**Hand-over note: card-slapping game for a library maker club**

I visited the club's organiser. She wants one tabletop game for open afternoons, a build of one and no series. It is a cardboard card-slapping game: a moving arm races a child's hand to a pile of playing cards. The children should see how it works, so it should look home-made.

What she needs:
- The pile is ordinary 63 x 88 mm cards, loose on the table in front of the game. The arm's arrival decides the round: was a hand there first, or are the cards bare?
- The arm arrives within half a second of starting.
- During a stroke nothing comes lower than 70 mm over the pile, so that no hand is hit.
- The score shows up to three points for each side and can be read across the table.
- It fits a shelf bay 200 mm wide, 320 mm deep and 220 mm high, with the arm in any position. It weighs under 300 g, so a child can carry it.
- It stands loose on a bare table and must not creep as it plays.
- Children will knock the arm. She asks for 10 N at its tip without damage.
- It runs on 5 V plug-in supplies, 4 W at most. A helper must be able to stop the arm with one switch and keep the score lit.
- Helpers swap a worn drive with a small screwdriver.
- Use is indoors and dry, an afternoon at a time.

It has to be cheap; the club pays from its materials budget.

Our side: we are a small model-making workshop with one person on the job. A single piece can't pay for moulds. We do no soldering and make no circuit boards, so whatever is electrical must plug or screw together.

# The design

## Deciding the round without contact

The arm has to arrive, look and judge, all at least 70 mm above the cards. So its tip carries an ultrasonic ranging module: a hand on the pile shortens the distance, and card colours don't matter to sound. A fixed sensor on the game's body would be simpler to wire. But it would judge the round wherever the arm was, and the brief wants the arm's arrival to decide.

With the arm in place, the sensor's face is 129 mm above the table and 105 mm in front of the wall. It looks 11° off plumb, back toward the wall, and so meets the table about 80 mm in front (105 − 129 × tan 11°). A 15° cone makes a spot about 35 mm across there, well inside a 63 mm card.

## A stroke that rises away from the hand

An arm hinged along the wall could drop like a real slap. It would fit the height limit, but any overshoot would go down onto fingers. Instead the axis stands square to the wall, 102 mm above the table. The arm waits to the right, 25° above level, and swings up through 65°. From level, the lowest corner of the 43 mm sensor board would start at 102 − 21.5 = 80.5 mm, only 64 mm over a full pack, which is about 16 mm thick. From 25° it starts at 102 + 27 × sin 25° − 21.5 × cos 25° = 94 mm, 78 mm over that pack, and only climbs. For that, the sensor waits further over the cards.

The servo alone could turn on to 80° below level, where the elbow is under 40 mm from the table. The controller's program keeps to the stroke, but a program can fail. So a beech stop on the wall halts the arm 20° above level, still 75 mm over a full pack. It sits above the inner arm's tail, to the left of the sensor's wires. A 10 N knock at the tip and a stalled servo together press on it with (10 N × 0.045 m + 0.18 N m) / 0.037 m = 17 N, 18 mm out from the card. Its glued face, 24 x 40 mm, then pulls at the card with up to 6 × 17 × 18 / (24 × 40²) = 0.05 MPa. Whether the card's liner holds that is to be tested along with the knock.

The price is a bent arm: up from the hub, then forward over the pile. The inner part is two beech sticks, 18 x 1.6 mm, face to face. The outer link is two 10 x 2 mm sticks, 103 mm long, with 11 mm between them. One wide stick would be simpler, but that gap takes the sensor's four-way plug, 10.1 mm wide, and its wires.

At the elbow a bevelled block and a slanting brace, both 24 mm wide, hold the link at 79° to the arm. With 10 N at the sensor, the link bends most at the brace: 10 N × 66 mm on two sections of 6.7 mm³ gives 49 MPa, about half of what beech stands.

## The drive has torque to spare

A plain gearmotor would need end switches and a driver. A 9 g micro servo holds its own gearing, position sensing and driver, and is cheap.

The arm and sensor weigh about 22 g. Even with all of it at the 66 mm outer radius, the weight asks 0.22 N × 0.066 m = 0.015 N m. Speeding up for half the stroke and slowing for the other half takes 28 rad/s² over 0.4 s, which adds at most 0.003 N m. The servo stalls at 0.18 N m, and I count on a third of that, 0.06 N m, as lasting. Peak speed is 2 × 65° / 0.4 s = 325°/s, against 600°/s unloaded.

The output's own plain bearing carries the arm. An outer bearing would need a stiff bracket in front of the card, and I leave it out for cost. That choice returns in the check.

## A card wall that can hold a motor

One upright card would leave the servo and wires hanging behind it, and would bend easily. Two 2 mm cards, 19 mm over their outer faces, make a hollow wall. The servo reaches 15.9 mm in and clears the rear card by 1.1 mm. Both panels and the base measure 127 x 178 mm, apart from the panels' 2 mm tabs. An 18 mm wide beech stick closes each side, and masking tape binds it to both panels.

Two gussets pass through slits in both panels and tab into the base. They leave 84 mm between them, and the 83 mm breadboard fits there.

Card holds no thread. The servo's ear screws pass through the front panel into a 6 mm ABS clamp glued behind it, with 5.5 mm of screw in the plastic.

## Staying put on a bare table

The eased stroke matters more than pads. At peak speed the moving mass pulls at most 0.022 kg × 0.066 m × (5.67 rad/s)² = 0.05 N outward, and speeding up adds 0.04 N across that. At a low friction of 0.25, the 2.4 N weight resists with about 0.6 N. The controller, breadboard and supply parts all sit behind the wall as ballast. Only 14 mm of base lies in front, clear of the cards.

## Wires, score and the stop

Three blue and three red LEDs stand in a row on top of the wall. They plug into sockets taped inside the rear panel, and their wires leave by a window low in that panel.

The sensor's wires run down behind the inner arm, hang in a slack loop beside the hub and enter a slot left of the servo. Tape inside the panel takes any pull.

The controller, sensor and LEDs take 0.13 A through the controller's USB socket. The servo has its own 5 V inlet, a rocker switch and a 1000 µF capacitor, since I assume that it draws 0.65 A at stall. Two leads are a nuisance, but the switch then stops the arm and leaves the score lit. A bought breadboard is the circuit, so nothing is soldered.

## Making one

The card pieces are laser-cut, with 0.3 mm play in slots and slits and small lead-in chamfers. The ABS plate and clamp are sawn and filed to outline, since ABS gives off toxic fumes under a laser, and then drilled. The long sticks are routed from beech; the block, brace, sensor backing and arm stop are sawn. None of this needs tooling. Wood glue, hot melt and 24 mm tape do most of the joining.

## Building it up and taking it apart

The gussets go into the base. The servo goes into the front panel lead first, the clamp is glued on behind, the ears are screwed, the arm's stop is glued on in front, and the panel slides down over the gussets. The arm is built on the bench around the servo's horn. It goes on with one screw, through a 4.5 mm hole in the sticks. The sensor wires are taped while the wall is open, then the rear panel slides down with its LEDs. Edge sticks, tape, controller, breadboard and plugs follow.

To change the servo, a helper takes out the arm's centre screw and the two ear screws, unplugs the lead and draws the case forward. The clamp stays. A hatch in the rear panel leaves 20 mm beside the servo for a finger.

## Against the brief

The model that follows doesn't have the forward feet, the outer bearing and the slipping hub named below yet; all three hold up its release.

- **Arrival within 0.5 s:** met, 0.4 s.
- **70 mm over the pile:** met, 78 mm over a full pack at the start of the stroke, and 75 mm with the arm on its stop. The inner arm's tail does dip to 44 mm from the table, but within 20 mm of the wall, behind the pile. The stop's hold on the card under a 10 N knock is to be tested.
- **Hand or bare cards:** to be tested, with small hands and the threshold set on site.
- **Score:** three points a side met, with three lamps each. They shine upward, so reading them across the table is to be tested.
- **Size:** met as drawn, about 154 mm wide over the arm's whole sweep, 281 mm deep and 192 mm high, with both supply leads unplugged.
- **Mass:** met by estimate as drawn, 245 g. Mass and size must be worked out again with the feet, bearing and slipping hub.
- **No creep:** to be tested on the club's tables; by calculation, friction holds several times what the arm pulls.
- **10 N knock:** missed. Pressed down at the tip, it acts 92 mm beyond the base's front edge, 0.92 N m. The whole weight, even at the rear edge, could resist with only 2.4 N × 0.178 m = 0.43 N m. I expect it to tip at 1 to 2 N. If someone holds the base down, the servo's plastic horn should give at 4 to 5 N; both are estimates to be tested. A heavier base and an outer bearing would cure it, but the base would have to go far past the 300 g limit. Instead, two stiff feet must reach forward past the tip, beside the cards, and the outer bearing must go in, on a bracket that helpers can unscrew to swap the drive. A sideways knock on a held base also puts 10 N × 0.045 m = 0.45 N m on the servo's gears, 2.5 times its stall torque. Feet and bearing don't relieve them, so the arm's hub must slip before they give. All three have to be worked out and tested at 10 N, and take money and some of the 55 g left.
- **5 V, 4 W:** 5 V met, at both inlets. 4 W isn't shown: 0.78 A × 5 V = 3.9 W with the servo stalled, but its 0.65 A is an assumed figure. The bought servo's stall current must be measured, and limited if it passes 4 W / 5 V − 0.13 A = 0.67 A.
- **Stop switch with the score lit:** met.
- **Drive swapped with a screwdriver:** met for the swap itself, but to be tried again once the bearing's bracket stands in front of the arm's screw. The arm can then sit up to half a spline tooth, 9°, off. Helpers take that out with the same screwdriver, at a plug-in trimmer on the breadboard's left end: the controller reads it and shifts the whole stroke by up to 10° either way.
- **An afternoon's play:** to be tested. The servo's pulses end with each round, so it never holds the arm for long. Dry indoor use suits the bare card and wood glue.
- **No moulds, soldering or circuit boards:** met.
- **Home-made look, workings in view:** met for the arm, the boards and their plugs; the wall hides most of the servo from the front. Whether the view through the rear hatch is enough is still to be asked of the organiser.
- **Cheap:** not costed. Parts and hours must be priced and put to the club before release.

design.py (build123d, millimetres) builds the pieces and their assembly, and ends with product, the parts list, where each made piece names the folder of its shop programs. Its other words: bodies: what moves as one, the first standing still; joins: how the copies of a body hold; joints: a tree, each at 0 in the pose drawn; cables: drawn only; order: each copy with the way it comes from, and how far; show: about six seconds of the product at work; yearly: how many are made in a year; spec: the ratings, loads, sizes and flows of such a product; drives: what moves each axis; tools: tool points with their payload. Part 1 of 2:

FILE: design.py
"""A cardboard reaction game. A servo arm with a range sensor races the player's hand to a pile of cards; six lamps keep the score."""

import math

from build123d import *


# Wall and base: three cards of 5 x 7 inches. The wall's front face is y = 0.
card = 2
flute_pitch, flute_crown, flute_depth, liner = 3, 0.3, 0.25, 0.25  # flutes are drawn only as shallow mouths in the open cut edges
card_width, card_length = 127, 178
wall_depth = 19
foot_depth = 14
slot_play, lead_in = 0.3, 0.5
wall_side = card_width / 2
rear_inside = wall_depth - card
gusset_x, gusset_height = 43, 52
gusset_toe, gusset_nose = 9, 0.5
gusset_knee = (-2.5, 28)
gusset_heel, gusset_heel_height = 55, 4
tab_length = 12
wire_slot_x, wire_slot_z, wire_slot_size = 6.5, 96.5, (5, 10.5)
window_z, window_size, window_corner = 58, (62, 20), 4  # the wires leave the rear panel here
hatch_x, hatch_size = 28, (42, 48)  # leaves 20 mm beside the servo for a finger to reach its clamp and lead

wide_stick, wide_thick, wide_length = 18, 1.6, 150
narrow_stick, narrow_thick = 10, 2
edge_stick_lift = 1

# Micro servo, SG90 standard: body 22.6 x 11.8, ear holes 27.8 apart, 20-tooth spline. Heights count from the wall.
axis_x, axis_z = 23, 102
servo_length, servo_width, servo_sunk = 22.6, 11.8, 15.9
servo_offset = 5.4
servo_middle_z = axis_z - servo_offset
servo_play, servo_end_play = 0.5, 1.2  # the case slides straight through panel and clamp, with its lead laid flat on its end
ear_span, ear_thick, ear_pitch, ear_hole, ear_pilot = 32.2, 2.5, 27.8, 2.2, 1.6
clamp_length, clamp_back, clamp_reach, clamp_thick, clamp_play = 38, 12, 5, 6, 0.3
case_top, dome_top, spline_top = 6.8, 10.8, 14
cover_seam, lead_depth, lead_pitch = 11.4, 12, 1.2
spline_d, spline_root, spline_teeth = 4.8, 4.3, 20
journal_d, gear_d, gear_bottom, gear_top, running_play = 4.9, 9.6, 6.5, 9.7, 0.06
centre_thread_depth = 5
horn_span, horn_hub, horn_tip, horn_thick = 32, 7, 4, 1.5
horn_bottom, horn_seat, horn_face = 11.8, 14.7, 16.4
horn_screw_pitch = 18
horn_spare_holes = (5.5, 12, 14)

# Arm. Its frame: x along the inner sticks from the axis, y across them, z out from the wall.
arm_angle = 50
arm_range = [-50, 30]  # from the servo's own end, 10 degrees past upright to trim out half a tooth of the spline, down to the stop on the wall
drawn_back, over_pile, stroke_seconds = arm_angle - 25, arm_angle - 90, 0.4  # the stroke, from 25 degrees above level to upright
stop_angle = arm_angle - arm_range[1]  # above level
stop_station, stop_gap = 37, 0.2
stop_width, stop_height, stop_nose, stop_top = 24, 40, 5, 3
arm_tail, arm_top = 58, 60
arm_face = horn_face + 2 * wide_thick
arm_screw_hole, arm_centre_hole = 2.2, 4.5  # the centre hole is opened to pass the horn screw's head
elbow_height, link_droop = 61, 11
link_root, link_tip, link_width = 7, 96, 31
link_pitch = link_width - narrow_stick
brace_width, brace_foot, brace_angle = 24, 47, 24
brace_length = (elbow_height - brace_foot) * math.cos(math.radians(link_droop)) / math.sin(math.radians(brace_angle + link_droop))
brace_bevels = (brace_angle, 90 - brace_angle - link_droop)
block_depth, block_height = 5, 6

# Headers and jumpers, 2.54 mm standard with 0.64 mm square pins
pitch, pin, pin_length, contact = 2.54, 0.64, 6, 0.6
housing, housing_length, entry, entry_depth = 2.5, 14, 1.7, 3
wire_d, servo_wire_d, wire_lane = 1.4, 1.1, 1.55

# Ranging module, HC-SR04 standard. Its frame: x along the board, y toward the arm's tip, z along the beam.
sensor_station = 90
sensor_length, sensor_width, pcb = 43, 20, 1.6
sensor_holes, sensor_hole = (40, 16.5), 1.8
can_d, can_height, can_pitch, can_mouth, mesh_depth = 16, 12, 25, 13, 0.6
chip_height, chip_pitch = 1.4, 12.5
mesh_pitch = 1.2
sensor_drop = narrow_thick + chip_height + pcb
sensor_header_y, sensor_crystal_y = -8.7, 7.2
sensor_pin_depth = sensor_drop + narrow_thick / 2
sensor_plug_gap, backing_y = 1.5, -2
sensor_plug_end = sensor_station + sensor_header_y - sensor_plug_gap - housing_length

# Score lamps; they plug into sockets inside the wall
led_d, led_height, led_flange, led_pitch, led_count = 5, 8.6, 5.8, 10, 6
led_z, led_socket_top = 183, 179
led_y = rear_inside - housing / 2
led_xs = [(k - (led_count - 1) / 2) * led_pitch for k in range(led_count)]

# Controller, Uno R3 standard, on its plate. Its frame: x from the socket end, y from the power header's edge.
uno_corner = (-42.5, 153)
uno_outline = [(0, 0), (66, 0), (66, 2.5), (68.6, 5.1), (68.6, 37.9), (66, 40.4), (66, 51.8), (64.5, 53.3), (0, 53.3)]
uno_holes, uno_hole = [(14, 2.5), (66, 7.6), (66, 35.6), (15.2, 50.8)], 3.2
uno_headers = {"power": (27.94, 2.54, 8), "analog": (50.8, 2.54, 6), "high": (18.8, 50.8, 10), "low": (45.72, 50.8, 8)}
uno_usb, uno_crystal, uno_capacitors = (-6.3, 38.1), (18.5, 26), [(18.3, 9.2), (25.4, 9.2)]
uno_jack, uno_processor, uno_reset, uno_programmer = (-2, 7.8), (46.6, 16.4), (6.3, 49), (64.9, 27.9)
uno_small_chips = [(7.5, 18), (20, 34.5)]
header_height, jack_height = 8.5, 6.5
plate_x, plate_front, plate_thick = -16, 80, 2
plate_width, plate_depth = 84, 84
plate_corner, plate_hole, plate_countersink = 2, 2.4, 4.6
post_screw_d, post_screw_length, post_screw_head = 2, 6, 4.48
plate_y, plate_top = plate_front + plate_depth / 2, card + plate_thick
post_length, post_flats = 9, 4.5
post_places = [(uno_corner[0] + y, uno_corner[1] - x) for x, y in uno_holes]
plate_holes = [(x - plate_x, y - plate_y) for x, y in post_places]

breadboard_size, breadboard_y, column_count = (83, 55, 10), 52, 30
rows = {**{r: k - 5.5 for k, r in enumerate("abcde")}, **{r: k + 1.5 for k, r in enumerate("fghij")}}
rails = {"front ground": -9.5, "front plus": -8.5, "plus": 8.5, "ground": 9.5}
led_columns, servo_column, supply_column, sensor_columns = range(6, 27, 4), 20, 12, (15, 16)
resistor_span, resistor_lift = 4 * pitch, 3
trimmer_column, trimmer_size = 3, (9.5, 9.5, 4.8)  # the column of its wiper

# The servo's own supply, on the base's right side and the breadboard's right end
inlet_size, inlet_nose = (14, 38, 11), 12
inlet_bore, inlet_pin, inlet_depth = 5.7, 2, 10  # for a 5.5 x 2.1 barrel plug
terminal_pitch, terminal_height, terminal_depth, terminal_mouth = 5, 4.5, 6, 3
switch_x, switch_y, switch_size = 54, 94, (17, 36, 11)
rocker_size, rocker_sunk, rocker_rise, rocker_play = (9, 15), 3, 3.5, 0.4
inlet_x, inlet_y = switch_x - terminal_pitch / 2, card_length - foot_depth - inlet_size[1]
buffer_d, buffer_height, buffer_lift, buffer_columns = 10, 12.5, 1, (28, 30)  # the capacitor's minus and plus

# Masking tape. A wall band: side, lower edge, height, and its torn end as (reach from the wall's side, height in the band).
tape, tape_width = 0.2, 24
wall_bands = {
    "top left": (-1, 135.5, tape_width, [(29, 0), (30, 2), (27, 6), (26.5, 14), (27, 20), (29, 22), (27, 24)]),
    "upper left": (-1, 108.5, tape_width, [(22, 0), (20, 9), (19.5, 17), (18.5, 24)]),
    "lower left": (-1, 62, tape_width, [(12, 0), (13, 9), (15, 18), (10, 22), (3, 24)]),
    "bottom left": (-1, 19, tape_width, [(18.5, 0), (18.5, 10), (16, 20), (10, 24)]),
    "top right": (1, 129, tape_width, [(20.5, 0), (20.5, 12), (19.5, 22), (17, 24)]),
    "upper right": (1, 102, tape_width, [(20, 0), (23, 8), (23.5, 16), (21, 21), (16, 24)]),
    "lower right": (1, 58, 34, [(18, 0), (18.5, 12), (18, 21), (11, 26), (4, 34)]),
    "bottom right": (1, 11, tape_width, [(15, 0), (16, 12), (17.5, 22), (8, 24)]),
}
foot_tape_reach, toe_tape_depth = 18, 6.5
toe_tape_rise, toe_tape_tip = 22, 3
heel_tape_rise = 8
plate_tape_front, plate_tape_land = 83, 2
plate_tape_ends = {"front": [(19, 0), (19, 9), (33, 12), (32, 24)], "rear": [(13, 0), (12, 9), (14, 17), (11, 24)]}
side_tape_reach = 14
relief_z, relief_height, relief_reach = 58, 10, 15
tail_tape_start, tail_tape_lap = -42, -2.5
wrap_start, wrap_flare, wrap_blend, wrap_tab = 20, (38, 46), 14, (10, 3.5)
wrap_back, wrap_bulge, wrap_ridge = 14.8, 12, 4
wrap_knob = 58
wrap_window = [(47.8, 21.6), (53.8, 35), (58.5, 35), (60, 25), (54.5, 25), (51, 21.6)]
link_wrap_end, link_wrap_lap = 77, (44, 56)

ON_BED = (Align.CENTER, Align.CENTER, Align.MIN)
HANGING = (Align.CENTER, Align.CENTER, Align.MAX)
FROM_EDGE = (Align.CENTER, Align.MIN)

SERVO = Plane((axis_x, 0, axis_z), x_dir=(0, 0, 1), z_dir=(0, -1, 0)).location
ARM = SERVO * Rot(0, 0, arm_angle - 90)
LINK_IN_ARM = Pos(elbow_height, 0, arm_face) * Rot(0, -90 - link_droop, 0) * Rot(180, 0, 0)  # x along the link, z outward
LINK = ARM * LINK_IN_ARM
SENSOR = LINK * Pos(sensor_station, 0, -sensor_drop) * Rot(180, 0, 0) * Rot(0, 0, -90)
SENSOR_PLUG = SENSOR * Pos(0, sensor_header_y - sensor_plug_gap, -sensor_pin_depth) * Rot(90, 0, 0)
UNO = Pos(*uno_corner, plate_top + post_length) * Rot(0, 0, -90)
UPRIGHT = Rot(90, 0, 0)
ACROSS = Plane.YZ.location


def place(frame, x, y, z):
    return (frame * Pos(x, y, z)).position


def tie_point(column, row):
    """The mouth of a breadboard hole."""
    return Vector((column - (column_count + 1) / 2) * pitch, breadboard_y + (rows | rails)[row] * pitch, card + breadboard_size[2])


def uno_pin(name):
    """The mouth of a header socket: a digital pin's number, "5V", "GND" or "A5"."""
    header, k = {"5V": ("power", 4), "GND": ("power", 6), "A5": ("analog", 5)}.get(name) or (("low", 7 - name) if name < 8 else ("high", 17 - name))
    x, y, _ = uno_headers[header]
    return place(UNO, x + k * pitch, y, pcb + header_height)


# ---------------------------------------------------------------- card and plate


def flute_mouths(start, end):
    """The open flutes in a straight cut edge: arches that stand on either liner in turn."""
    start, run = Vector(start), Vector(end) - Vector(start)
    count, high = int(2 * run.length / flute_pitch) - 2, card / 2 - liner
    edge = Plane(start + run / 2 + (0, 0, card / 2), x_dir=run, z_dir=run.cross(Vector(0, 0, 1)))
    with BuildSketch() as arch:
        Polygon((liner - flute_pitch / 2, -high), (flute_pitch / 2 - liner, -high), (0, high), align=None)
        fillet(arch.vertices().sort_by(Axis.Y)[-1], flute_crown)
    with BuildPart() as mouths:
        with BuildSketch(edge.offset(-flute_depth)):
            with Locations(*[Location(((k - (count - 1) / 2) * flute_pitch / 2, 0), 180 * k) for k in range(count)]):
                add(arch.sketch)
        extrude(amount=2 * flute_depth)
    return mouths.part


def make_base():
    with BuildPart() as base:
        with BuildSketch():
            with Locations((0, -foot_depth)):
                Rectangle(card_width, card_length, align=FROM_EDGE)
            with Locations((-gusset_x, wall_depth / 2), (gusset_x, wall_depth / 2)):  # slots for the tabs of gussets and panels
                Rectangle(card + slot_play, tab_length + slot_play, mode=Mode.SUBTRACT)
            with Locations((0, card / 2), (0, wall_depth - card / 2)):
                Rectangle(tab_length + slot_play, card + slot_play, mode=Mode.SUBTRACT)
        extrude(amount=card)
        for y in (-foot_depth, card_length - foot_depth):
            add(flute_mouths((-wall_side, y), (wall_side, y)), mode=Mode.SUBTRACT)
    return base.part


def panel_outline():
    """A wall card with the two slits that straddle the gussets, and the tab that places it on the base."""
    with BuildSketch() as outline:
        Rectangle(card_width, card_length, align=FROM_EDGE)
        with Locations((-gusset_x, 0), (gusset_x, 0)):
            Rectangle(card + slot_play, gusset_height + slot_play, align=FROM_EDGE, mode=Mode.SUBTRACT)
        chamfer(outline.vertices().group_by(Axis.Y)[0].sort_by(Axis.X)[1:-1], lead_in)
        with Locations((0, -card)):
            Rectangle(tab_length, card, align=FROM_EDGE)
        chamfer(outline.vertices().group_by(Axis.Y)[0], lead_in)
    return outline.sketch


def panel_blank():
    """The flutes run across the wall, and lie open above the edge sticks."""
    outline = panel_outline()
    with BuildPart() as blank:
        extrude(outline, amount=card)
        for x in (-wall_side, wall_side):
            add(flute_mouths((x, wide_length), (x, card_length)), mode=Mode.SUBTRACT)
    return blank.part


def make_front_panel():
    blank, (slot_width, slot_height) = panel_blank(), wire_slot_size
    slot_bottom = wire_slot_z - card - slot_height / 2
    with BuildPart() as panel:
        add(blank)
        with BuildSketch():
            with Locations((axis_x, servo_middle_z - card)):
                Rectangle(servo_width + servo_play, servo_length + servo_end_play)
                with GridLocations(0, ear_pitch, 1, 2):
                    Circle(ear_hole / 2)
            with Locations((wire_slot_x, wire_slot_z - card)):
                RectangleRounded(slot_width, slot_height, 1)
        extrude(amount=card, mode=Mode.SUBTRACT)
        for x in (wire_slot_x - slot_width / 2, wire_slot_x + slot_width / 2):
            add(flute_mouths((x, slot_bottom), (x, slot_bottom + slot_height)), mode=Mode.SUBTRACT)
    return panel.part


def make_rear_panel():
    blank = panel_blank()
    with BuildPart() as panel:
        add(blank)
        with BuildSketch():
            with Locations((0, window_z - card)):
                RectangleRounded(*window_size, window_corner)
            with Locations((hatch_x, servo_middle_z - card)):
                RectangleRounded(*hatch_size, window_corner)
        extrude(amount=card, mode=Mode.SUBTRACT)
    return panel.part


def make_gusset():
    """Passes through both panels: a toe in front of the wall, a long heel behind it."""
    toe, nose = (-gusset_toe, 0), (-gusset_nose, gusset_height)
    heel, neck = (gusset_heel, gusset_heel_height), (wall_depth + gusset_nose, gusset_height)
    with BuildPart() as gusset:
        with BuildSketch() as outline:
            Polygon(toe, (gusset_heel, 0), heel, neck, nose, gusset_knee, align=None)
            with Locations((wall_depth / 2, -card)):
                Rectangle(tab_length, card, align=FROM_EDGE)
            chamfer(outline.vertices().group_by(Axis.Y)[0], lead_in)
        extrude(amount=card)
        for edge in ((toe, gusset_knee), (gusset_knee, nose), (neck, heel)):
            add(flute_mouths(*edge), mode=Mode.SUBTRACT)
    return gusset.part


def make_controller_plate():
    """Lies underside up, as it is countersunk."""
    with BuildPart() as plate:
        with BuildSketch():
            RectangleRounded(plate_width, plate_depth, plate_corner)
        extrude(amount=plate_thick)
        with Locations(*[(x, -y, plate_thick) for x, y in plate_holes]):  # Uno R3 hole pattern
            CounterSinkHole(plate_hole / 2, plate_countersink / 2, counter_sink_angle=90)
    return plate.part


def make_servo_clamp():
    """Takes the ear screws, which clamp the card between it and the ears. It is glued behind the front panel, and stays there when the servo is drawn."""
    with BuildPart() as clamp:
        with BuildSketch() as outline:
            with Locations((0, -clamp_back)):
                RectangleRounded(clamp_length, clamp_back + clamp_reach, plate_corner, align=FROM_EDGE)
            with Locations((0, -servo_width / 2 - clamp_play)):
                Rectangle(servo_length + servo_end_play, servo_width + clamp_reach, align=FROM_EDGE, mode=Mode.SUBTRACT)
            chamfer(outline.vertices().group_by(Axis.Y)[-1].sort_by(Axis.X)[1:-1], lead_in)
        extrude(amount=clamp_thick)
        with Locations((0, 0, clamp_thick)), GridLocations(ear_pitch, 0, 2, 1):
            Hole(ear_pilot / 2)
    return clamp.part


# ---------------------------------------------------------------- wood


def make_edge_stick():
    """A whole wide craft stick closes each side of the wall."""
    with BuildPart() as stick:
        with BuildSketch():
            SlotOverall(wide_length, wide_stick)
        extrude(amount=wide_thick)
    return stick.part


def make_arm_stick():
    """Two of these, face to face, are bolted to the servo's horn."""
    with BuildPart() as stick:
        with BuildSketch():
            with Locations((wide_stick / 2 - arm_tail, 0)):
                Circle(wide_stick / 2)
                Rectangle(arm_tail + arm_top - wide_stick / 2, wide_stick, align=(Align.MIN, Align.CENTER))
        extrude(amount=wide_thick)
        with Locations((0, 0, wide_thick)):
            Hole(arm_centre_hole / 2)
            with GridLocations(horn_screw_pitch, 0, 2, 1):
                Hole(arm_screw_hole / 2)
    return stick.part


def make_link_stick():
    """Two of these reach forward from the elbow, with the sensor's wires between them."""
    with BuildPart() as stick:
        with BuildSketch():
            SlotOverall(link_root + link_tip, narrow_stick)
        extrude(amount=narrow_thick)
    return stick.part


def block_section():
    """One face lies on the inner arm, the bevelled one under the link."""
    return [(0, 0), (0, -block_height), (block_depth, -block_height), (block_depth, -block_depth * math.tan(math.radians(link_droop)))]


def make_elbow_block():  # glue block under the tape
    with BuildPart() as block:
        with BuildSketch():
            Polygon(*block_section(), align=None)
        extrude(amount=brace_width / 2, both=True)
    return block.part


def make_elbow_brace():
    foot, head = (narrow_thick * math.tan(math.radians(bevel)) for bevel in brace_bevels)
    with BuildPart() as brace:
        with BuildSketch(Plane.XZ):
            Polygon((0, 0), (brace_length, 0), (brace_length - head, narrow_thick), (foot, narrow_thick), align=None)
        extrude(amount=brace_width / 2, both=True)
    return brace.part


def make_arm_stop():
    """Glued to the wall above the arm's tail, which rises against its lower face."""
    with BuildPart() as stop:
        with BuildSketch(Plane.YZ):
            Polygon((0, 0), (stop_height, 0), (stop_height, stop_top), (stop_nose, arm_face), (0, arm_face), align=None)
        extrude(amount=stop_width / 2, both=True)
    return stop.part


def make_sensor_backing():
    with BuildPart() as backing:
        Box(link_width, narrow_stick, narrow_thick, align=ON_BED)
    return backing.part


# ---------------------------------------------------------------- masking tape


def tape_section(path):
    """The section of a strip that is pressed down along a path; it lies to the path's left."""
    points = [Vector(p) for p in path]
    normals = [Vector(0, 0, 1).cross(b - a).normalized() for a, b in zip(points, points[1:])]
    mitres = [(m + n) / (1 + m.dot(n)) for m, n in zip([normals[0], *normals], [*normals, normals[-1]])]
    back = [p + m * tape for p, m in zip(points, mitres)]
    return [(p.X, p.Y) for p in points + back[::-1]]


def make_wall_tape(name):
    """Runs from the front panel round the edge stick to the rear panel."""
    side, _, height, torn = wall_bands[name]
    reach, lap = max(r for r, _ in torn), (wall_depth - wide_stick) / 2
    rear_reach = min(reach, wall_side - side * hatch_x - hatch_size[0] / 2 - 1)  # ends short of the hatch
    path = [(reach, 0), (0, 0), (-wide_thick, lap), (-wide_thick, wall_depth - lap), (0, wall_depth), (rear_reach, wall_depth)]
    with BuildPart() as band:
        with BuildSketch():
            Polygon(*[(-side * x, y) for x, y in tape_section(path)], align=None)
        extrude(amount=height, dir=(0, 0, 1))
        with BuildSketch(Plane.XZ):
            Polygon(*[(-side * x, z) for x, z in [(-2 * wide_thick, 0), *torn, (-2 * wide_thick, height)]], align=None)
        extrude(amount=2 * wall_depth, both=True, mode=Mode.INTERSECT)
    return band.part


def make_toe_tape(side):
    """Runs from the base's edge along the wall's foot and up the gusset's toe."""
    reach, top = wall_side - gusset_x - card / 2, card + toe_tape_rise
    with BuildPart() as strip:
        with BuildSketch(Plane.XZ):
            Polygon(*[(-side * x, z) for x, z in tape_section([(0, 0), (0, card), (reach, card), (reach, top)])], align=None)
        extrude(amount=toe_tape_depth, dir=(0, -1, 0))
        with BuildSketch(Plane.YZ):
            Polygon((0, 0), (0, top), (-toe_tape_tip, top), (-toe_tape_depth, card + tape), (-toe_tape_depth, 0), align=None)
        extrude(amount=wall_side, both=True, mode=Mode.INTERSECT)
    return strip.part


def make_heel_tape(side):
    """Ties the rear panel to the base."""
    with BuildPart() as strip:
        with BuildSketch(Plane.XZ):
            Polygon(*[(-side * x, z) for x, z in tape_section([(0, 0), (0, card), (foot_tape_reach, card)])], align=None)
        extrude(amount=tape_width, dir=(0, 1, 0))
        with Locations((-side * foot_tape_reach / 2, tape / 2, card)):
            Box(foot_tape_reach, tape, heel_tape_rise, align=ON_BED)
    return strip.part


def make_plate_tape(name):
    """Runs from the base's left edge up onto the controller plate."""
    margin, torn = wall_side + plate_x - plate_width / 2, plate_tape_ends[name]
    path = [(-margin, 0), (-margin, card), (plate_tape_land - margin, card), (0, plate_top), (max(r for r, _ in torn), plate_top)]
    with BuildPart() as strip:
        with BuildSketch(Plane.XZ):
            Polygon(*tape_section(path), align=None)
        extrude(amount=tape_width, dir=(0, 1, 0))
        with BuildSketch():
            Polygon((-2 * margin, 0), *torn, (-2 * margin, tape_width), align=None)
        extrude(amount=2 * plate_top, mode=Mode.INTERSECT)
    return strip.part


def make_side_tape():  # holds the plate's right edge
    path = [(-side_tape_reach, plate_top), (0, plate_top), (plate_thick, card), (plate_thick + side_tape_reach, card)]
    with BuildPart() as strip:
        with BuildSketch(Plane.XZ):
            Polygon(*tape_section(path), align=None)
        extrude(amount=tape_width / 2, both=True)
    return strip.part


def make_lamp_tape():  # holds the lamp sockets inside the rear panel
    half = (pitch + housing) / 2
    humps = [p for x in led_xs[::-1] for p in ((x + half + 1, 0), (x + half, -housing), (x - half, -housing), (x - half - 1, 0))]
    with BuildPart() as strip:
        with BuildSketch():
            Polygon(*tape_section([(led_xs[-1] + led_pitch, 0), *humps, (led_xs[0] - led_pitch, 0)]), align=None)
        extrude(amount=tape_width, dir=(0, 0, -1))
    return strip.part


def make_relief_tape():  # holds the sensor's wires inside the front panel, so that the arm can't pull their plugs
    half = 2 * wire_lane
    path = [(-relief_reach, 0), (-half - 1, 0), (-half, wire_lane), (half, wire_lane), (half + 1, 0), (relief_reach, 0)]
    with BuildPart() as strip:
        with BuildSketch():
            Polygon(*tape_section(path), align=None)
        extrude(amount=relief_height, dir=(0, 0, 1))
    return strip.part


def make_tail_tape():
    """One turn round both inner sticks; its end laps on the front."""
    with BuildPart() as turn:
        with BuildSketch(Plane.YZ):
            RectangleRounded(wide_stick + 2 * tape, 2 * wide_thick + 2 * tape, tape)
            with Locations((-wide_stick / 2, wide_thick + tape)):
                Rectangle(wide_stick / 2 + tail_tape_lap, tape, align=Align.MIN)
            Rectangle(wide_stick, 2 * wide_thick, mode=Mode.SUBTRACT)
        extrude(amount=tape_width)
    return turn.part


def elbow_envelope(grow):
    """What the elbow's tape encloses, in the arm's frame: sticks, wires, block and brace."""
    top, half, edge = elbow_height + 5, brace_width / 2, wide_stick / 2
    front = arm_face + (top - brace_foot) / math.tan(math.radians(brace_angle))
    with BuildPart() as envelope:
        with BuildSketch(Plane.XZ) as profile:
            Polygon((0, wrap_back), (wrap_flare[0], wrap_back), (arm_top - block_height, wrap_bulge), (top, wrap_bulge),
                    (top, front), (brace_foot, arm_face), (0, arm_face), align=None)
            fillet(profile.vertices().sort_by_distance((brace_foot, arm_face))[0], wrap_blend)
            offset(amount=grow, kind=Kind.INTERSECTION)
        extrude(amount=link_width, both=True)
        with BuildSketch():
            Polygon((0, -half), (top, -half), (top, half), (wrap_flare[1], half), (wrap_flare[0], edge), (0, edge), align=None)
            offset(amount=grow, kind=Kind.INTERSECTION)
        extrude(amount=front, mode=Mode.INTERSECT)
        lean = [(wrap_ridge, wrap_bulge), (edge, horn_face), (half + 1, arm_face)]
        full = [(edge, wrap_bulge - 1), (half - 1, wrap_bulge), (half + 1, wrap_bulge + 3)]
        for x, corner in ((-1, lean), (wrap_flare[1], lean), (wrap_knob, full), (top + 1, full)):  # the back fills out to a knob at the top
            with BuildSketch(Plane.YZ.offset(x)):
                Polygon((-link_width, 0), (0, 0), *corner, (half + 1, front + 1), (-link_width, front + 1), align=None)
                offset(amount=grow, kind=Kind.INTERSECTION)
        loft(ruled=True, mode=Mode.INTERSECT)
    return envelope.part


def make_elbow_tape():
    """Wound from the inner arm up over the brace; a gap on the upper side bares the brace's edge."""
    outside, inside = elbow_envelope(tape), elbow_envelope(0)
    with BuildPart() as wrap:
        add(outside)
        add(inside, mode=Mode.SUBTRACT)
        split(bisect_by=Plane(LINK_IN_ARM).offset(-tape), keep=Keep.BOTTOM)
        with BuildSketch():
            tab_start, tab_edge = wrap_tab[0], wide_stick / 2 - wrap_tab[1]
            Polygon((-1, -link_width), (wrap_start + 2, -link_width), (wrap_start + 2, -brace_width / 2), (wrap_start - 1, tab_edge),
                    (tab_start, tab_edge), (tab_start - 2, link_width), (-1, link_width), align=None)
        extrude(amount=2 * arm_face, mode=Mode.SUBTRACT)
        with BuildSketch(Plane.XZ):
            Polygon(*wrap_window, align=None)
        extrude(amount=link_width, dir=(0, 1, 0), mode=Mode.SUBTRACT)
    return wrap.part


def make_link_tape():
    """Wound round both link sticks and the wires between them; it swells over the sensor's plug."""
    length, middle = link_root + link_tip, (link_tip - link_root) / 2
    with BuildPart() as wrap:
        with BuildSketch(Plane.XY.offset(-tape)):
            with Locations((middle, 0)):
                RectangleRounded(length + 2 * tape, link_width + 2 * tape, narrow_stick / 2 + tape)
        extrude(amount=narrow_thick + 2 * tape)
        fillet(wrap.edges().filter_by(Plane.XY), tape)
        with Locations((sum(link_wrap_lap) / 2, 0, narrow_thick / 2)):
            Box(link_wrap_lap[1] - link_wrap_lap[0], link_width + 4 * tape, narrow_thick + 4 * tape)
        with Locations((sensor_plug_end - 1 + housing_length / 2, 0, narrow_thick / 2)):
            Box(housing_length + 2 * tape, 4 * pitch + 2 * tape, housing + 2 * tape)
            Box(housing_length, 4 * pitch, housing, mode=Mode.SUBTRACT)
        with BuildSketch():
            with Locations((middle, 0)):
                RectangleRounded(length, link_width, narrow_stick / 2)
        extrude(amount=narrow_thick, mode=Mode.SUBTRACT)
        with BuildSketch():  # open below, where block, brace and wires meet the link
            Rectangle(brace_length * math.cos(math.radians(brace_angle)) / math.cos(math.radians(link_droop)), brace_width, align=(Align.MIN, Align.CENTER))
            Rectangle(link_root - 0.5, 2 * wrap_ridge, align=(Align.MAX, Align.CENTER))
        extrude(amount=-tape, mode=Mode.SUBTRACT)
        split(bisect_by=Plane.YZ.offset(link_wrap_end), keep=Keep.BOTTOM)
    return wrap.part


# ---------------------------------------------------------------- servo


def spline_outline(play=0.0):
    radii = (spline_d / 2 + play, spline_root / 2 + play)
    return [(radii[k % 2] * math.cos(k * math.pi / spline_teeth), radii[k % 2] * math.sin(k * math.pi / spline_teeth)) for k in range(2 * spline_teeth)]


def make_servo_case():
    """Bottom cover, body and gear cap, with motor, gear train, potentiometer and driver inside."""
    middle = Pos(-servo_offset, 0)
    with BuildPart() as case:
        with BuildSketch(Plane.XY.offset(-servo_sunk)):
            with Locations(middle):
                RectangleRounded(servo_length, servo_width, 0.8)
        extrude(amount=servo_sunk + case_top)
        chamfer(case.edges().filter_by(Plane.XY), 0.4)
        with BuildSketch():
            with Locations(middle):
                RectangleRounded(ear_span, servo_width, 0.8)
                with GridLocations(ear_pitch, 0, 2, 1):
                    Circle(ear_hole / 2, mode=Mode.SUBTRACT)
                with GridLocations(ear_span, 0, 2, 1):
                    Rectangle(ear_span - ear_pitch, 1, mode=Mode.SUBTRACT)
        extrude(amount=ear_thick)
        with BuildSketch(Plane.XY.offset(case_top - 1)):
            Circle(servo_width / 2 - 0.1)
            with Locations((-servo_width / 4, 0)):
                SlotCenterToCenter(servo_width / 2, 5.4)
        extrude(amount=dome_top - case_top + 1)
        chamfer(case.edges().group_by(Axis.Z)[-1], 0.3)
        with BuildSketch(Plane.XY.offset(-cover_seam), Plane.XY.offset(-0.8)):  # seams of cover and cap
            with Locations(middle):
                Rectangle(servo_length + 1, servo_width + 1)
                RectangleRounded(servo_length - 0.4, servo_width - 0.4, 0.6, mode=Mode.SUBTRACT)
        extrude(amount=0.2, mode=Mode.SUBTRACT)
        with BuildSketch(Plane.XY.offset(-servo_sunk)):  # sunk heads of the four case screws
            with Locations(middle), GridLocations(servo_length - 3.6, servo_width - 3.6, 2, 2):
                Circle(1.1)
        extrude(amount=0.6, mode=Mode.SUBTRACT)
        with Locations((servo_length / 2 - servo_offset, 0, -lead_depth)):  # the lead's outlet
            Box(3, 3 * lead_pitch + 0.4, 1.6, mode=Mode.SUBTRACT)
        with Locations((0, 0, gear_bottom - running_play)):
            Cylinder(gear_d / 2 + 0.2, gear_top - gear_bottom + 2 * running_play, align=ON_BED, mode=Mode.SUBTRACT)
        Cylinder((journal_d + running_play) / 2, dome_top, align=ON_BED, mode=Mode.SUBTRACT)
    return case.part


def make_servo_output():
    with BuildPart() as output:
        with Locations((0, 0, running_play)):
            Cylinder(journal_d / 2, dome_top, align=ON_BED)
        with Locations((0, 0, gear_bottom)):
            Cylinder(gear_d / 2, gear_top - gear_bottom, align=ON_BED)
        with BuildSketch(Plane.XY.offset(dome_top)):
            Polygon(*spline_outline(), align=None)
        extrude(amount=spline_top - dome_top)
        with Locations((0, 0, spline_top)):
            Hole(1, centre_thread_depth)
    return output.part


def make_servo_horn():  # behind the inner sticks, with two of its holes opened for M2
    tip = (horn_span - horn_tip) / 2
    with BuildPart() as horn:
        with BuildSketch(Plane.XY.offset(horn_face - horn_thick)):
            Polygon((-tip, -horn_tip / 2), (0, 0.2 - horn_hub / 2), (tip, -horn_tip / 2), (tip, horn_tip / 2), (0, horn_hub / 2 - 0.2), (-tip, horn_tip / 2), align=None)
            with GridLocations(2 * tip, 0, 2, 1):
                Circle(horn_tip / 2)
            with GridLocations(horn_screw_pitch, 0, 2, 1):
                Circle(arm_screw_hole / 2, mode=Mode.SUBTRACT)
            with Locations(*[(way * x, 0) for way in (-1, 1) for x in horn_spare_holes]):
                Circle(0.5, mode=Mode.SUBTRACT)
        extrude(amount=horn_thick)
        with Locations((0, 0, horn_bottom)):
            Cylinder(horn_hub / 2, horn_face - horn_bottom, align=ON_BED)
        with BuildSketch(Plane.XY.offset(horn_bottom)):
            Polygon(*spline_outline(0.01), align=None)
        extrude(amount=spline_top - horn_bottom, mode=Mode.SUBTRACT)
        with Locations((0, 0, horn_bottom)):
            Cone(spline_d / 2 + 0.2, spline_root / 2 - 0.1, lead_in, align=ON_BED, mode=Mode.SUBTRACT)
        with Locations((0, 0, horn_face)):
            CounterBoreHole(1.1, 2.3, horn_face - horn_seat)
    return horn.part


# ---------------------------------------------------------------- ranging module


def make_sensor_board():
    with BuildPart() as board:
        with BuildSketch():
            Rectangle(sensor_length, sensor_width)
            with GridLocations(*sensor_holes, 2, 2):
                Circle(sensor_hole / 2, mode=Mode.SUBTRACT)
        extrude(amount=-pcb)
        with Locations((0, 0, -pcb)):  # three chips and the header's body
            with GridLocations(chip_pitch, 0, 3, 1):
                Box(8.7, 6, chip_height, align=HANGING)
            with Locations((0, sensor_header_y)):
                Box(4 * pitch, housing, housing, align=HANGING)
        with Locations((0, sensor_header_y, -pcb)), GridLocations(pitch, 0, 4, 1):
            Box(pin, pin, 2 * sensor_pin_depth, mode=Mode.SUBTRACT)
    return board.part


def make_sensor_pin():
    with BuildPart() as bent:
        with Locations((0, 0, 1.2)):
            Box(pin, pin, 1.2 + sensor_pin_depth + pin / 2, align=HANGING)
        with Locations((0, 0, -sensor_pin_depth)):
            Box(pin, sensor_plug_gap + pin_length, pin, align=(Align.CENTER, Align.MAX, Align.CENTER))
        Cone(1, 0.5, 0.8, align=ON_BED)
    return bent.part


def make_sensor_can():
    with BuildPart() as can:
        Cylinder(can_d / 2, can_height, align=ON_BED)
        fillet(can.edges().filter_by(GeomType.CIRCLE), 0.5)
        with Locations((0, 0, can_height)):
            Hole(can_mouth / 2, 2 * mesh_depth)
    return can.part


def make_sensor_mesh():
    with BuildPart() as mesh:
        Cylinder(can_mouth / 2, mesh_depth, align=ON_BED)
        with BuildSketch(Plane.XY.offset(mesh_depth)):
            with Locations(*[spot for spot in GridLocations(mesh_pitch, mesh_pitch, 10, 10).local_locations if spot.position.length < can_mouth / 2 - 0.8]):
                Rectangle(0.8, 0.8)
        extrude(amount=-mesh_depth / 2, mode=Mode.SUBTRACT)
    return mesh.part


def make_crystal():
    """HC-49/S can."""
    with BuildPart() as crystal:
        with BuildSketch():
            SlotOverall(11, 4.6)
        extrude(amount=0.6)
        with BuildSketch():
            SlotOverall(10, 3.7)
        extrude(amount=3.5)
        fillet(crystal.edges().group_by(Axis.Z)[-1], 0.5)
    return crystal.part


# ---------------------------------------------------------------- controller, breadboard and lamps


def make_controller_board():
    top = Plane.XY.offset(pcb)
    with BuildPart() as board:
        with BuildSketch():
            Polygon(*uno_outline, align=None)
            with Locations(*uno_holes):
                Circle(uno_hole / 2, mode=Mode.SUBTRACT)
        extrude(amount=pcb)
        for x, y, count in uno_headers.values():
            with Locations((x + (count - 1) * pitch / 2, y, pcb)):
                Box(count * pitch, housing, header_height, align=ON_BED)
        for size, depth in ((entry, 0.6), (contact, pin_length + 1)):
            with BuildSketch(top.offset(header_height)):
                with Locations(*[(x + k * pitch, y) for x, y, count in uno_headers.values() for k in range(count)]):
                    Rectangle(size, size)
            extrude(amount=-depth, mode=Mode.SUBTRACT)
        with BuildSketch(Plane((*uno_jack, pcb), x_dir=(0, 1, 0), z_dir=(1, 0, 0))):  # 5.5 x 2.1 barrel socket
            Rectangle(8, jack_height, align=FROM_EDGE)
            with Locations((0, jack_height)):
                Circle(4)
        extrude(amount=13)
        with Locations((*uno_jack, pcb)):
            Box(3.4, 9, 11, align=(Align.MIN, Align.CENTER, Align.MIN))
        with BuildSketch(Plane((*uno_jack, pcb + jack_height), z_dir=(1, 0, 0))):
            Circle(3.2)
            Circle(1, mode=Mode.SUBTRACT)
        extrude(amount=9, mode=Mode.SUBTRACT)
        with Locations((*uno_processor, pcb)):  # processor in its socket
            Box(35.6, 10, 4, align=ON_BED)
            Box(34.8, 7, 7.5, align=ON_BED)
            with GridLocations(pitch, 7.6, 14, 2):
                Box(1.4, 0.8, 6, align=ON_BED)
        with Locations(*[(x, y, pcb) for x, y in uno_small_chips]):  # regulator and USB bridge
            Box(6, 5, 1.5, align=ON_BED)
        with Locations((*uno_reset, pcb)):  # reset button
            Box(6, 6, 2.5, align=ON_BED)
            Cylinder(1.6, 3.5, align=ON_BED)
        with Locations((*uno_programmer, pcb)):  # programming header
            Box(2 * pitch, 3 * pitch, housing, align=ON_BED)
            with GridLocations(pitch, pitch, 2, 3):
                Box(pin, pin, header_height, align=ON_BED)
    return board.part


def make_usb_socket():
    """USB type B receptacle, the 5 V inlet."""
    with BuildPart() as socket:
        Box(16.3, 12, 10.9, align=(Align.MIN, Align.CENTER, Align.MIN))
        fillet(socket.edges().filter_by(Axis.X).group_by(Axis.Z)[-1], 0.6)
        with BuildSketch(Plane.YZ) as mouth:
            with Locations((0, 5.6)):
                Rectangle(8.5, 7.8)
                chamfer(mouth.vertices().group_by(Axis.Y)[-1], 1.5)
                Rectangle(5.6, 3.2, mode=Mode.SUBTRACT)
        extrude(amount=9, mode=Mode.SUBTRACT)
    return socket.part


def make_capacitor():
    with BuildPart() as capacitor:
        Cylinder(3.15, 5.8, align=ON_BED)
        fillet(capacitor.edges().group_by(Axis.Z)[-1], 0.5)
    return capacitor.part


def make_post():
    with BuildPart() as post:
        with BuildSketch():
            RegularPolygon(post_flats / 2, 6, major_radius=False)
            Circle(post_screw_d / 2, mode=Mode.SUBTRACT)
        extrude(amount=post_length)
    return post.part


def make_breadboard():
    length, width, height = breadboard_size
    columns = range(1, column_count + 1)
    holes = [tie_point(c, r) for c in columns for r in rows] + [tie_point(c, r) for c in columns if c % 6 != 1 for r in rails]
    with BuildPart() as board:
        with BuildSketch():
            RectangleRounded(length, width, 1)
        extrude(amount=height)
        with Locations((0, 0, height)):
            Box(length, 2.6, 2.5, align=HANGING, mode=Mode.SUBTRACT)
            with GridLocations(0, 14 * pitch, 1, 2):
                Box(length, 0.4, 0.4, align=HANGING, mode=Mode.SUBTRACT)
            with Locations(*[(hole.X, hole.Y - breadboard_y) for hole in holes]):
                Box(1.2, 1.2, 0.8, align=HANGING, mode=Mode.SUBTRACT)
                Box(contact, contact, pin_length + 1, align=HANGING, mode=Mode.SUBTRACT)
    return board.part


def make_trimmer():
    """Three legs in a row, the wiper's in the middle; a cross slot on top."""
    with BuildPart() as trimmer:
        Box(*trimmer_size, align=ON_BED)
        with Locations((0, 0, trimmer_size[2])), PolarLocations(0, 2, angular_range=180):
            Box(3, 0.8, 1, align=HANGING, mode=Mode.SUBTRACT)
        with GridLocations(pitch, 0, 3, 1):
            Cylinder(contact / 2, pin_length, align=HANGING)
    return trimmer.part


def make_led():
    with BuildPart() as led:
        Cylinder(led_d / 2, led_height, align=ON_BED)
        fillet(led.edges().group_by(Axis.Z)[-1], led_d / 2 - 0.1)
        Cylinder(led_flange / 2, 1, align=ON_BED)
        with GridLocations(pitch, 0, 2, 1):
            Box(contact, contact, led_z - led_socket_top + pin_length, align=HANGING)
    return led.part


def make_resistor():
    with BuildPart() as resistor:
        with BuildLine(Plane.YZ) as legs:
            half = resistor_span / 2
            FilletPolyline((-half, -pin_length), (-half, resistor_lift), (half, resistor_lift), (half, -pin_length), radius=1)
        with BuildSketch(Plane(legs.line @ 0, z_dir=legs.line % 0)):
            Circle(contact / 2)
        sweep(path=legs.line)
        with Locations((0, 0, resistor_lift)):
            Cylinder(1.2, 6.3, rotation=(90, 0, 0))
    return resistor.part


def make_jumper_plug():
    with BuildPart() as plug:
        Box(housing, housing, housing_length, align=ON_BED)
        Box(pin, pin, pin_length, align=HANGING)
        with Locations((0, 0, housing_length)):
            Box(entry, entry, entry_depth, align=HANGING, mode=Mode.SUBTRACT)
    return plug.part


def make_socket(ways):  # female jumper housing with its mouth on z = 0
    with BuildPart() as socket:
        Box((ways - 1) * pitch + housing, housing, housing_length, align=ON_BED)
        with GridLocations(pitch, 0, ways, 1):
            Box(contact - 0.02, contact - 0.02, pin_length + 1, align=ON_BED, mode=Mode.SUBTRACT)
            with Locations((0, 0, housing_length)):
                Box(entry, entry, entry_depth, align=HANGING, mode=Mode.SUBTRACT)
    return socket.part


def make_servo_header():
    with BuildPart() as header:
        Box(2 * pitch + housing, housing, housing, align=ON_BED)
        with Locations((0, 0, housing / 2)), GridLocations(pitch, 0, 3, 1):
            Box(pin, pin, housing + 2 * pin_length)
    return header.part


# ---------------------------------------------------------------- the servo's supply


def make_servo_jack():
    """Barrel socket with two screw terminals at y = 0, plus on the right."""
    width, length, height = inlet_size
    mouth = Plane((0, length, height / 2), z_dir=(0, -1, 0))
    with BuildPart() as jack:
        Box(width, length - inlet_nose, height, align=(Align.CENTER, Align.MIN, Align.MIN))
        fillet(jack.edges().filter_by(Axis.Y), 1.5)
        with BuildSketch(mouth):
            Circle(height / 2 - 0.5)
        extrude(amount=inlet_nose)
        with BuildSketch(mouth):
            Circle(inlet_bore / 2)
            Circle(inlet_pin / 2, mode=Mode.SUBTRACT)
        extrude(amount=inlet_depth, mode=Mode.SUBTRACT)
        with Locations((0, terminal_depth / 2, terminal_height)), GridLocations(terminal_pitch, 0, 2, 1):
            Box(terminal_mouth, terminal_depth, terminal_mouth, mode=Mode.SUBTRACT)
        with Locations((0, terminal_depth / 2, height)), GridLocations(terminal_pitch, 0, 2, 1):  # sunk heads of the terminals' screws
            Hole(terminal_mouth / 2, 1.5)
            Box(0.6, terminal_mouth - 0.4, 2.2, align=HANGING, mode=Mode.SUBTRACT)
    return jack.part


def make_stop_switch():
    """In-line case with a screw terminal inside each end. It lies flat, so that a finger presses it toward the table."""
    width, length, height = switch_size
    with BuildPart() as case:
        with BuildSketch():
            RectangleRounded(width, length, width / 4)
        extrude(amount=height)
        fillet(case.edges().group_by(Axis.Z)[-1], 1.5)
        with Locations((0, 0, height)):
            Box(*(size + rocker_play for size in rocker_size), rocker_sunk, align=HANGING, mode=Mode.SUBTRACT)
        with Locations((0, 0, terminal_height)), GridLocations(0, length - terminal_depth, 1, 2):
            Cylinder(terminal_mouth / 2, terminal_depth, rotation=(90, 0, 0), mode=Mode.SUBTRACT)
    return case.part


def make_stop_rocker():  # switched on
    width, length = rocker_size
    with BuildPart() as rocker:
        with BuildSketch(Plane.YZ):
            Polygon((-length / 2, -rocker_sunk), (length / 2, -rocker_sunk), (length / 2, rocker_rise), (0, 1), (-length / 2, 1), align=None)
        extrude(amount=width / 2, both=True)
    return rocker.part


def make_servo_capacitor():
    with BuildPart() as capacitor:
        with Locations((0, 0, buffer_lift)):
            Cylinder(buffer_d / 2, buffer_height, align=ON_BED)
            fillet(capacitor.edges().filter_by(GeomType.CIRCLE), 0.5)
            with GridLocations((buffer_columns[1] - buffer_columns[0]) * pitch, 0, 2, 1):
                Cylinder(contact / 2, buffer_lift + pin_length, align=HANGING)
    return capacitor.part


# ---------------------------------------------------------------- screws


def make_pan_screw(d, length, head_d, head_height, pointed=False):
    tip_d, tip_length = (0.2 * d, 0.8 * d) if pointed else (0.76 * d, 0.12 * d)
    with BuildPart() as screw:
        with BuildSketch(Plane.XZ) as profile:
            Polygon((0, -length), (tip_d / 2, -length), (d / 2, tip_length - length), (d / 2, 0), (head_d / 2, 0), (head_d / 2, head_height), (0, head_height), align=None)
            fillet(profile.vertices().sort_by_distance((head_d / 2, head_height))[0], 0.45 * head_height)
        revolve(axis=Axis.Z)
        with Locations((0, 0, head_height)), PolarLocations(0, 2, angular_range=180):
            Box(0.5 * head_d, 0.12 * head_d, 0.6 * head_height, align=HANGING, mode=Mode.SUBTRACT)
    return screw.part


def make_post_screw():
    """ISO 10642 M2x6."""
    with BuildPart() as screw:
        Cone(post_screw_d / 2, post_screw_head / 2, (post_screw_head - post_screw_d) / 2, align=HANGING)
        Cylinder(post_screw_d / 2, post_screw_length, align=HANGING)
        with BuildSketch():
            RegularPolygon(0.65, 6, major_radius=False)
        extrude(amount=-0.9, mode=Mode.SUBTRACT)
    return screw.part


def make_lock_nut():  # ISO 10511 M2, behind the horn
    with BuildPart() as nut:
        with BuildSketch():
            RegularPolygon(2, 6, major_radius=False)
        extrude(amount=1.6)
        with Locations((0, 0, 1.6)):
            Cone(1.9, 1.6, 0.6, align=ON_BED)
        Hole(1)
    return nut.part


# ---------------------------------------------------------------- wiring; its runs inside and behind the wall

led_pins, servo_pin, trigger_pin, echo_pin = (13, 12, 11, 4, 5, 6), 3, 9, 10
cathode_plugs = [tie_point(c, "h") for c in led_columns]
servo_signal, servo_header = tie_point(servo_column - 1, "j"), tie_point(servo_column, "f")
sensor_plugs = [tie_point(sensor_columns[0], "ground"), uno_pin(echo_pin), uno_pin(trigger_pin), tie_point(sensor_columns[1], "plus")]  # in the order of the module's pins
plug_mouths = [*map(uno_pin, (*led_pins, servo_pin)), *cathode_plugs, servo_signal, *sensor_plugs]
inlet_minus, inlet_plus = (Vector(inlet_x + way * terminal_pitch / 2, inlet_y + terminal_depth, card + terminal_height) for way in (-1, 1))
switch_out, switch_in = (Vector(switch_x, switch_y + way * (switch_size[1] / 2 - terminal_depth), card + terminal_height) for way in (-1, 1))
servo_minus, servo_plus = (tie_point(c, "j") for c in buffer_columns)
upper_lane, lower_lane, bend_reach = window_z - 2, window_z - 7, 14  # heights at which the wires leave the wall
sensor_loops = [  # each sensor wire's slack in the arm's frame, and its place (right, up) in the wall's slot
    ([(5, -22, 8.5), (-14.5, -18, 8), (-20.5, 0.5, 8.5)], (0, 0)),
    ([(4, -26.5, 14.5), (-16, -17.5, 13), (-20.5, 3, 9)], (0, 1)),
    ([(3, -22, 13), (-13, -15.5, 11), (-18.5, 0, 8)], (1, 0)),
    ([(2, -19.5, 12), (-12, -13.5, 12.5), (-16.5, 1.5, 9.5)], (1, 1)),
]


def rounded(body, corners, reach=bend_reach):
    """Cable points along straight runs whose corners are turned in arcs."""
    corners = [Vector(c) for c in corners]
    legs = [b - a for a, b in zip(corners, corners[1:])]
    room = [leg.length * (0.9 if k in (0, len(legs) - 1) else 0.48) for k, leg in enumerate(legs)]
    ways = [leg.normalized() for leg in legs]
    points = [(corners[0], ways[0])]
    for k, corner in enumerate(corners[1:-1]):
        back = min(room[k], room[k + 1], reach)
        turn = math.radians(ways[k].get_angle(ways[k + 1]))
        crown = corner + (ways[k + 1] - ways[k]).normalized() * back * math.tan(turn / 4)
        points += [(corner - ways[k] * back, ways[k]), (crown, (ways[k] + ways[k + 1]).normalized()), (corner + ways[k + 1] * back, ways[k + 1])]
    return [[body, list(p), list(way)] for p, way in [*points, (corners[-1], ways[-1])]]


def wire(colour, through, d=wire_d):
    return {"d": d, "finish": f"{colour} plastic", "through": through}


def down_into(mouth, height, depth=housing_length - entry_depth):
    """The last two corners of a wire that drops into a plug."""
    return [(mouth.X, mouth.Y, height), mouth + (0, 0, depth)]


def lamp_wire(colour, x, plug, height):
    """Down the inside of the rear panel; behind the servo it bows out into the hatch."""
    y, bow = rear_inside - wire_d / 2 - 0.2, 1.5 * (abs(x - axis_x) < servo_width / 2 + wire_d / 2)
    start = [(x, led_y, led_socket_top - housing_length + entry_depth), (x, led_y, led_socket_top - 2 * tape_width)]
    edge, clear = hatch_size[1] / 2 - 3, servo_length / 2 + 2
    passing = [(x, y + out, servo_middle_z + up) for out, up in ((0, edge), (bow, clear), (bow, -clear), (0, -edge))] if bow else [(x, y, servo_middle_z)]
    return wire(colour, rounded("frame", [*start, *passing, (x, y, upper_lane), (x, wall_depth + 14, upper_lane), *down_into(plug, height)], 7))


def servo_wire(colour, k):
    """One core of the servo's own lead: up out of the case, over, and down inside the wall."""
    x, top = axis_x - k * lead_pitch, axis_z + servo_length / 2 - servo_offset
    down, crown = servo_header.X + k * lead_pitch, top + 10 - k * lead_pitch
    plug = servo_header + (k * pitch, 0, housing)
    return wire(colour, rounded("frame", [(x, lead_depth, top - 1.5), (x, lead_depth, crown), (down, lead_depth, crown), (down, lead_depth, lower_lane),
                                          *down_into(plug, lower_lane)], 8), servo_wire_d)


def sensor_wire(colour, k, height):
    """From the sensor's plug along the link, down the inner arm, through a slack loop into the wall, and on to its plug."""
    lane, start = (k - 1.5) * wire_lane, (k - 1.5) * pitch
    aside = lane + 2 * wire_lane - brace_width / 2
    behind, elbow = horn_face - wire_lane / 2, wrap_bulge + wire_lane
    corner = (elbow - arm_face - math.sin(math.radians(link_droop))) / math.cos(math.radians(link_droop))
    on_link = [(sensor_plug_end + entry_depth, start), (sensor_plug_end - 6, start), (sensor_plug_end - 26, lane), (corner, lane)]
    on_sticks = [(brace_foot + 1, lane, elbow + 0.4), (wrap_flare[0], (lane + aside) / 2, behind), (wrap_start + 7, aside, behind), (wrap_start + 1, aside, behind)]
    on_arm = [place(LINK, s, -y, narrow_thick / 2) for s, y in on_link] + [place(ARM, *p) for p in on_sticks]
    loop, (right, up) = sensor_loops[k]
    x, z = wire_slot_x + (right - 0.5) * wire_lane, wire_slot_z - wire_slot_size[1] / 2 + (up + 0.7) * wire_lane
    y, taped = wall_depth / 3 + up * wire_lane, (wire_slot_x + lane, card + wire_lane / 2)
    in_wall = [(x, 0, z), (x, y, z), (taped[0], y, z - 12), (*taped, relief_z + relief_height + 4), (*taped, lower_lane),
               (lane, wall_depth + 14, lower_lane), *down_into(sensor_plugs[k], height)]
    slack = [[body, list(place(ARM, *p))] for body, p in zip(("arm", "frame", "frame"), loop)]
    return wire(colour, rounded("arm", on_arm, 6.4) + slack + rounded("frame", in_wall, 7))


def supply_wire(colour, name, rail, height):
    """Solid wire from the controller's power header to a breadboard rail; its bared ends, 6 mm in their sockets, are left off"""
    start, end = uno_pin(name), tie_point(supply_column, rail)
    arch = [start, start + (0, 0, 5), (start.X + 10, start.Y - 7, height - 2.5), (end.X - 5, start.Y - 11, height)]
    return wire(colour, rounded("frame", [*arch, *down_into(end, height - 3, 0)]), servo_wire_d)


def minus_feed(height):
    """From the servo jack, past the stop switch, to the capacitor's minus."""
    y = (inlet_minus.Y + switch_in.Y) / 2
    return wire("black", rounded("frame", [inlet_minus, (inlet_minus.X, y, inlet_minus.Z), (servo_minus.X, y, height), *down_into(servo_minus, height, 0)], 6), servo_wire_d)


def plus_feed(height):
    """From the stop switch to the capacitor's plus."""
    rise = [(switch_out.X, servo_plus.Y, z) for z in (switch_out.Z, height)]
    return wire("red", rounded("frame", [switch_out, *rise, *down_into(servo_plus, height, 0)], 6), servo_wire_d)


def link_wire(colour, start, end, height, depth=0, d=servo_wire_d):
    return wire(colour, rounded("frame", [*down_into(start, height, depth)[::-1], *down_into(end, height, depth)]), d)

# ---------------------------------------------------------------- assembly

if __name__ == "__main__":
    gusset, edge_stick, arm_stick, link_stick = make_gusset(), make_edge_stick(), make_arm_stick(), make_link_stick()
    led, lamp_socket, jumper_plug, resistor = make_led(), make_socket(2), make_jumper_plug(), make_resistor()
    can, mesh, sensor_pin, capacitor, crystal = make_sensor_can(), make_sensor_mesh(), make_sensor_pin(), make_capacitor(), make_crystal()
    post, post_screw, lock_nut = make_post(), make_post_screw(), make_lock_nut()
    ear_screw, arm_screw, board_screw = make_pan_screw(2, 10, 3.8, 1.66, True), make_pan_screw(2, 8, 4, 1.6), make_pan_screw(2, 6, 4, 1.6)
    ears = [way * ear_pitch / 2 - servo_offset for way in (1, -1)]
    band_at = {name: Pos(side * wall_side, 0, z) for name, (side, z, _, _) in wall_bands.items()}
    plate_left = plate_x - plate_width / 2

    assembly = Compound(children=[
        make_base(),  # Base-1
        *[Pos(x - card / 2, 0, card) * ACROSS * gusset for x in (-gusset_x, gusset_x)],  # Gusset
        Pos(0, card, card) * UPRIGHT * make_front_panel(),  # Front panel-1
        Pos(0, wall_depth, card) * UPRIGHT * make_rear_panel(),  # Rear panel-1
        *[Pos(x, wall_depth / 2, edge_stick_lift + wide_length / 2) * Rot(0, 90, 0) * edge_stick for x in (-wall_side - wide_thick, wall_side)],  # Edge stick
        band_at["top left"] * make_wall_tape("top left"),  # Tape top left-1
        band_at["upper left"] * make_wall_tape("upper left"),  # Tape upper left-1
        band_at["lower left"] * make_wall_tape("lower left"),  # Tape lower left-1
        band_at["bottom left"] * make_wall_tape("bottom left"),  # Tape bottom left-1
        band_at["top right"] * make_wall_tape("top right"),  # Tape top right-1
        band_at["upper right"] * make_wall_tape("upper right"),  # Tape upper right-1
        band_at["lower right"] * make_wall_tape("lower right"),  # Tape lower right-1
        band_at["bottom right"] * make_wall_tape("bottom right"),  # Tape bottom right-1
        Pos(-wall_side, 0, 0) * make_toe_tape(-1),  # Left toe tape-1
        Pos(wall_side, 0, 0) * make_toe_tape(1),  # Right toe tape-1
        Pos(-wall_side, wall_depth, 0) * make_heel_tape(-1),  # Left heel tape-1
        Pos(wall_side, wall_depth, 0) * make_heel_tape(1),  # Right heel tape-1
        *[Pos(x, led_y, led_socket_top) * Rot(180, 0, 0) * lamp_socket for x in led_xs],  # Lamp socket
        Pos(0, rear_inside, led_socket_top - 1) * make_lamp_tape(),  # Lamp tape-1
        Pos(wire_slot_x, card, relief_z) * make_relief_tape(),  # Relief tape-1
        *[Pos(x, led_y, led_z) * led for x in led_xs[:3]],  # Blue LED
        *[Pos(x, led_y, led_z) * led for x in led_xs[3:]],  # Red LED
        SERVO * make_servo_case(),  # Servo case-1
        SERVO * Pos(-servo_offset, 0, -card - clamp_thick) * make_servo_clamp(),  # Servo clamp-1
        SERVO * Rot(0, 0, stop_angle - 90) * Pos(-stop_station, wide_stick / 2 + tape + stop_gap, 0) * make_arm_stop(),  # Arm stop-1
        *[SERVO * Pos(x, 0, ear_thick) * ear_screw for x in ears],  # Ear screw
        Pos(plate_x, plate_y, plate_top) * Rot(180, 0, 0) * make_controller_plate(),  # Controller plate-1
        *[Pos(x, y, card + (plate_countersink - post_screw_head) / 2) * Rot(180, 0, 0) * post_screw for x, y in post_places],  # Post screw
        *[Pos(x, y, plate_top) * post for x, y in post_places],  # Post
        Pos(plate_left, plate_tape_front, 0) * make_plate_tape("front"),  # Front plate tape-1
        Pos(plate_left, plate_front + plate_depth - tape_width, 0) * make_plate_tape("rear"),  # Rear plate tape-1
        Pos(plate_left + plate_width, plate_y, 0) * make_side_tape(),  # Side plate tape-1
        UNO * make_controller_board(),  # Controller board-1
        UNO * Pos(*uno_usb, pcb) * make_usb_socket(),  # Controller USB socket-1
        UNO * Pos(*uno_crystal, pcb) * crystal,  # Controller crystal-1
        *[UNO * Pos(x, y, pcb) * capacitor for x, y in uno_capacitors],  # Controller capacitor
        *[UNO * Pos(x, y, pcb) * board_screw for x, y in uno_holes],  # Board screw
        Pos(0, breadboard_y, card) * make_breadboard(),  # Breadboard-1
        *[Pos((tie_point(c, "j") + tie_point(c, "ground")) / 2) * resistor for c in led_columns],  # Resistor
        Pos(servo_header) * make_servo_header(),  # Servo header-1
        Pos(servo_header + (0, 0, housing)) * make_socket(3),  # Servo plug-1
        *[Pos(mouth) * jumper_plug for mouth in plug_mouths],  # Jumper plug
        Pos(tie_point(sum(buffer_columns) / 2, "f")) * make_servo_capacitor(),  # Servo capacitor-1
        Pos(tie_point(trimmer_column, "f")) * make_trimmer(),  # Trimmer-1
        Pos(inlet_x, inlet_y, card) * make_servo_jack(),  # Servo jack-1
        Pos(switch_x, switch_y, card) * make_stop_switch(),  # Stop switch-1
        Pos(switch_x, switch_y, card + switch_size[2]) * make_stop_rocker(),  # Stop rocker-1
        ARM * make_servo_output(),  # Servo output-1
        ARM * make_servo_horn(),  # Servo horn-1
        ARM * Pos(0, 0, horn_seat) * make_pan_screw(2, 5, 4, 1.6),  # Horn screw-1
        *[ARM * Pos(0, 0, z) * arm_stick for z in (horn_face, horn_face + wide_thick)],  # Arm stick
        *[ARM * Pos(way * horn_screw_pitch / 2, 0, arm_face) * arm_screw for way in (1, -1)],  # Arm screw
        *[ARM * Pos(way * horn_screw_pitch / 2, 0, horn_face - horn_thick) * Rot(180, 0, 0) * lock_nut for way in (1, -1)],  # Arm nut
        ARM * Plane((elbow_height, 0, arm_face), x_dir=(0, 0, 1), z_dir=(0, 1, 0)).location * make_elbow_block(),  # Elbow block-1
        ARM * Pos(brace_foot, 0, arm_face) * Rot(0, brace_angle - 90, 0) * Rot(180, 0, 0) * make_elbow_brace(),  # Elbow brace-1
        *[LINK * Pos((link_tip - link_root) / 2, way * link_pitch / 2, 0) * link_stick for way in (-1, 1)],  # Link stick
        SENSOR * Pos(0, backing_y, -sensor_drop) * make_sensor_backing(),  # Sensor backing-1
        SENSOR * make_sensor_board(),  # Sensor board-1
        *[SENSOR * Pos(way * can_pitch / 2, 0, 0) * can for way in (-1, 1)],  # Sensor can
        *[SENSOR * Pos(way * can_pitch / 2, 0, can_height - 2 * mesh_depth) * mesh for way in (-1, 1)],  # Sensor mesh
        SENSOR * Pos(0, sensor_crystal_y, 0) * crystal,  # Sensor crystal-1
        *[SENSOR * Pos((k - 1.5) * pitch, sensor_header_y, 0) * sensor_pin for k in range(4)],  # Sensor pin
        SENSOR_PLUG * make_socket(4),  # Sensor plug-1
        ARM * Pos(tail_tape_start, 0, horn_face + wide_thick) * make_tail_tape(),  # Tail tape-1
        ARM * make_elbow_tape(),  # Elbow tape-1
        LINK * make_link_tape(),  # Link tape-1
    ])


def copies(name, count, first=1):
    return [f"{name}-{k}" for k in range(first, first + count)]


def bought(name, finish, material, grams=None, **more):
    return {"bought": name, "finish": finish, "material": material, **({"grams": grams} if grams else {}), **more}


def put(names, way, travel):
    return {"put": names, "from": list(way), "travel": travel}


def wound(name):
    return {"put": [f"{name}-1"], "in_place": "wound"}


KRAFT, TAPE_BLUE, BLACK, WHITE = "#b07c48 card", "#2260a8 card", "black plastic", "white plastic"
SERVO_UNIT = "micro servo SG90, 5 V, 0.18 N m, with gear train, potentiometer and driver"
SENSOR_UNIT = "ultrasonic ranging sensor module HC-SR04, 5 V 15 mA"
UNO_UNIT = "controller board Uno R3, 5 V by USB type B, with 500 mA resettable fuse"
SWITCH_UNIT = "in-line rocker switch, 30 V 3 A, with screw terminals"
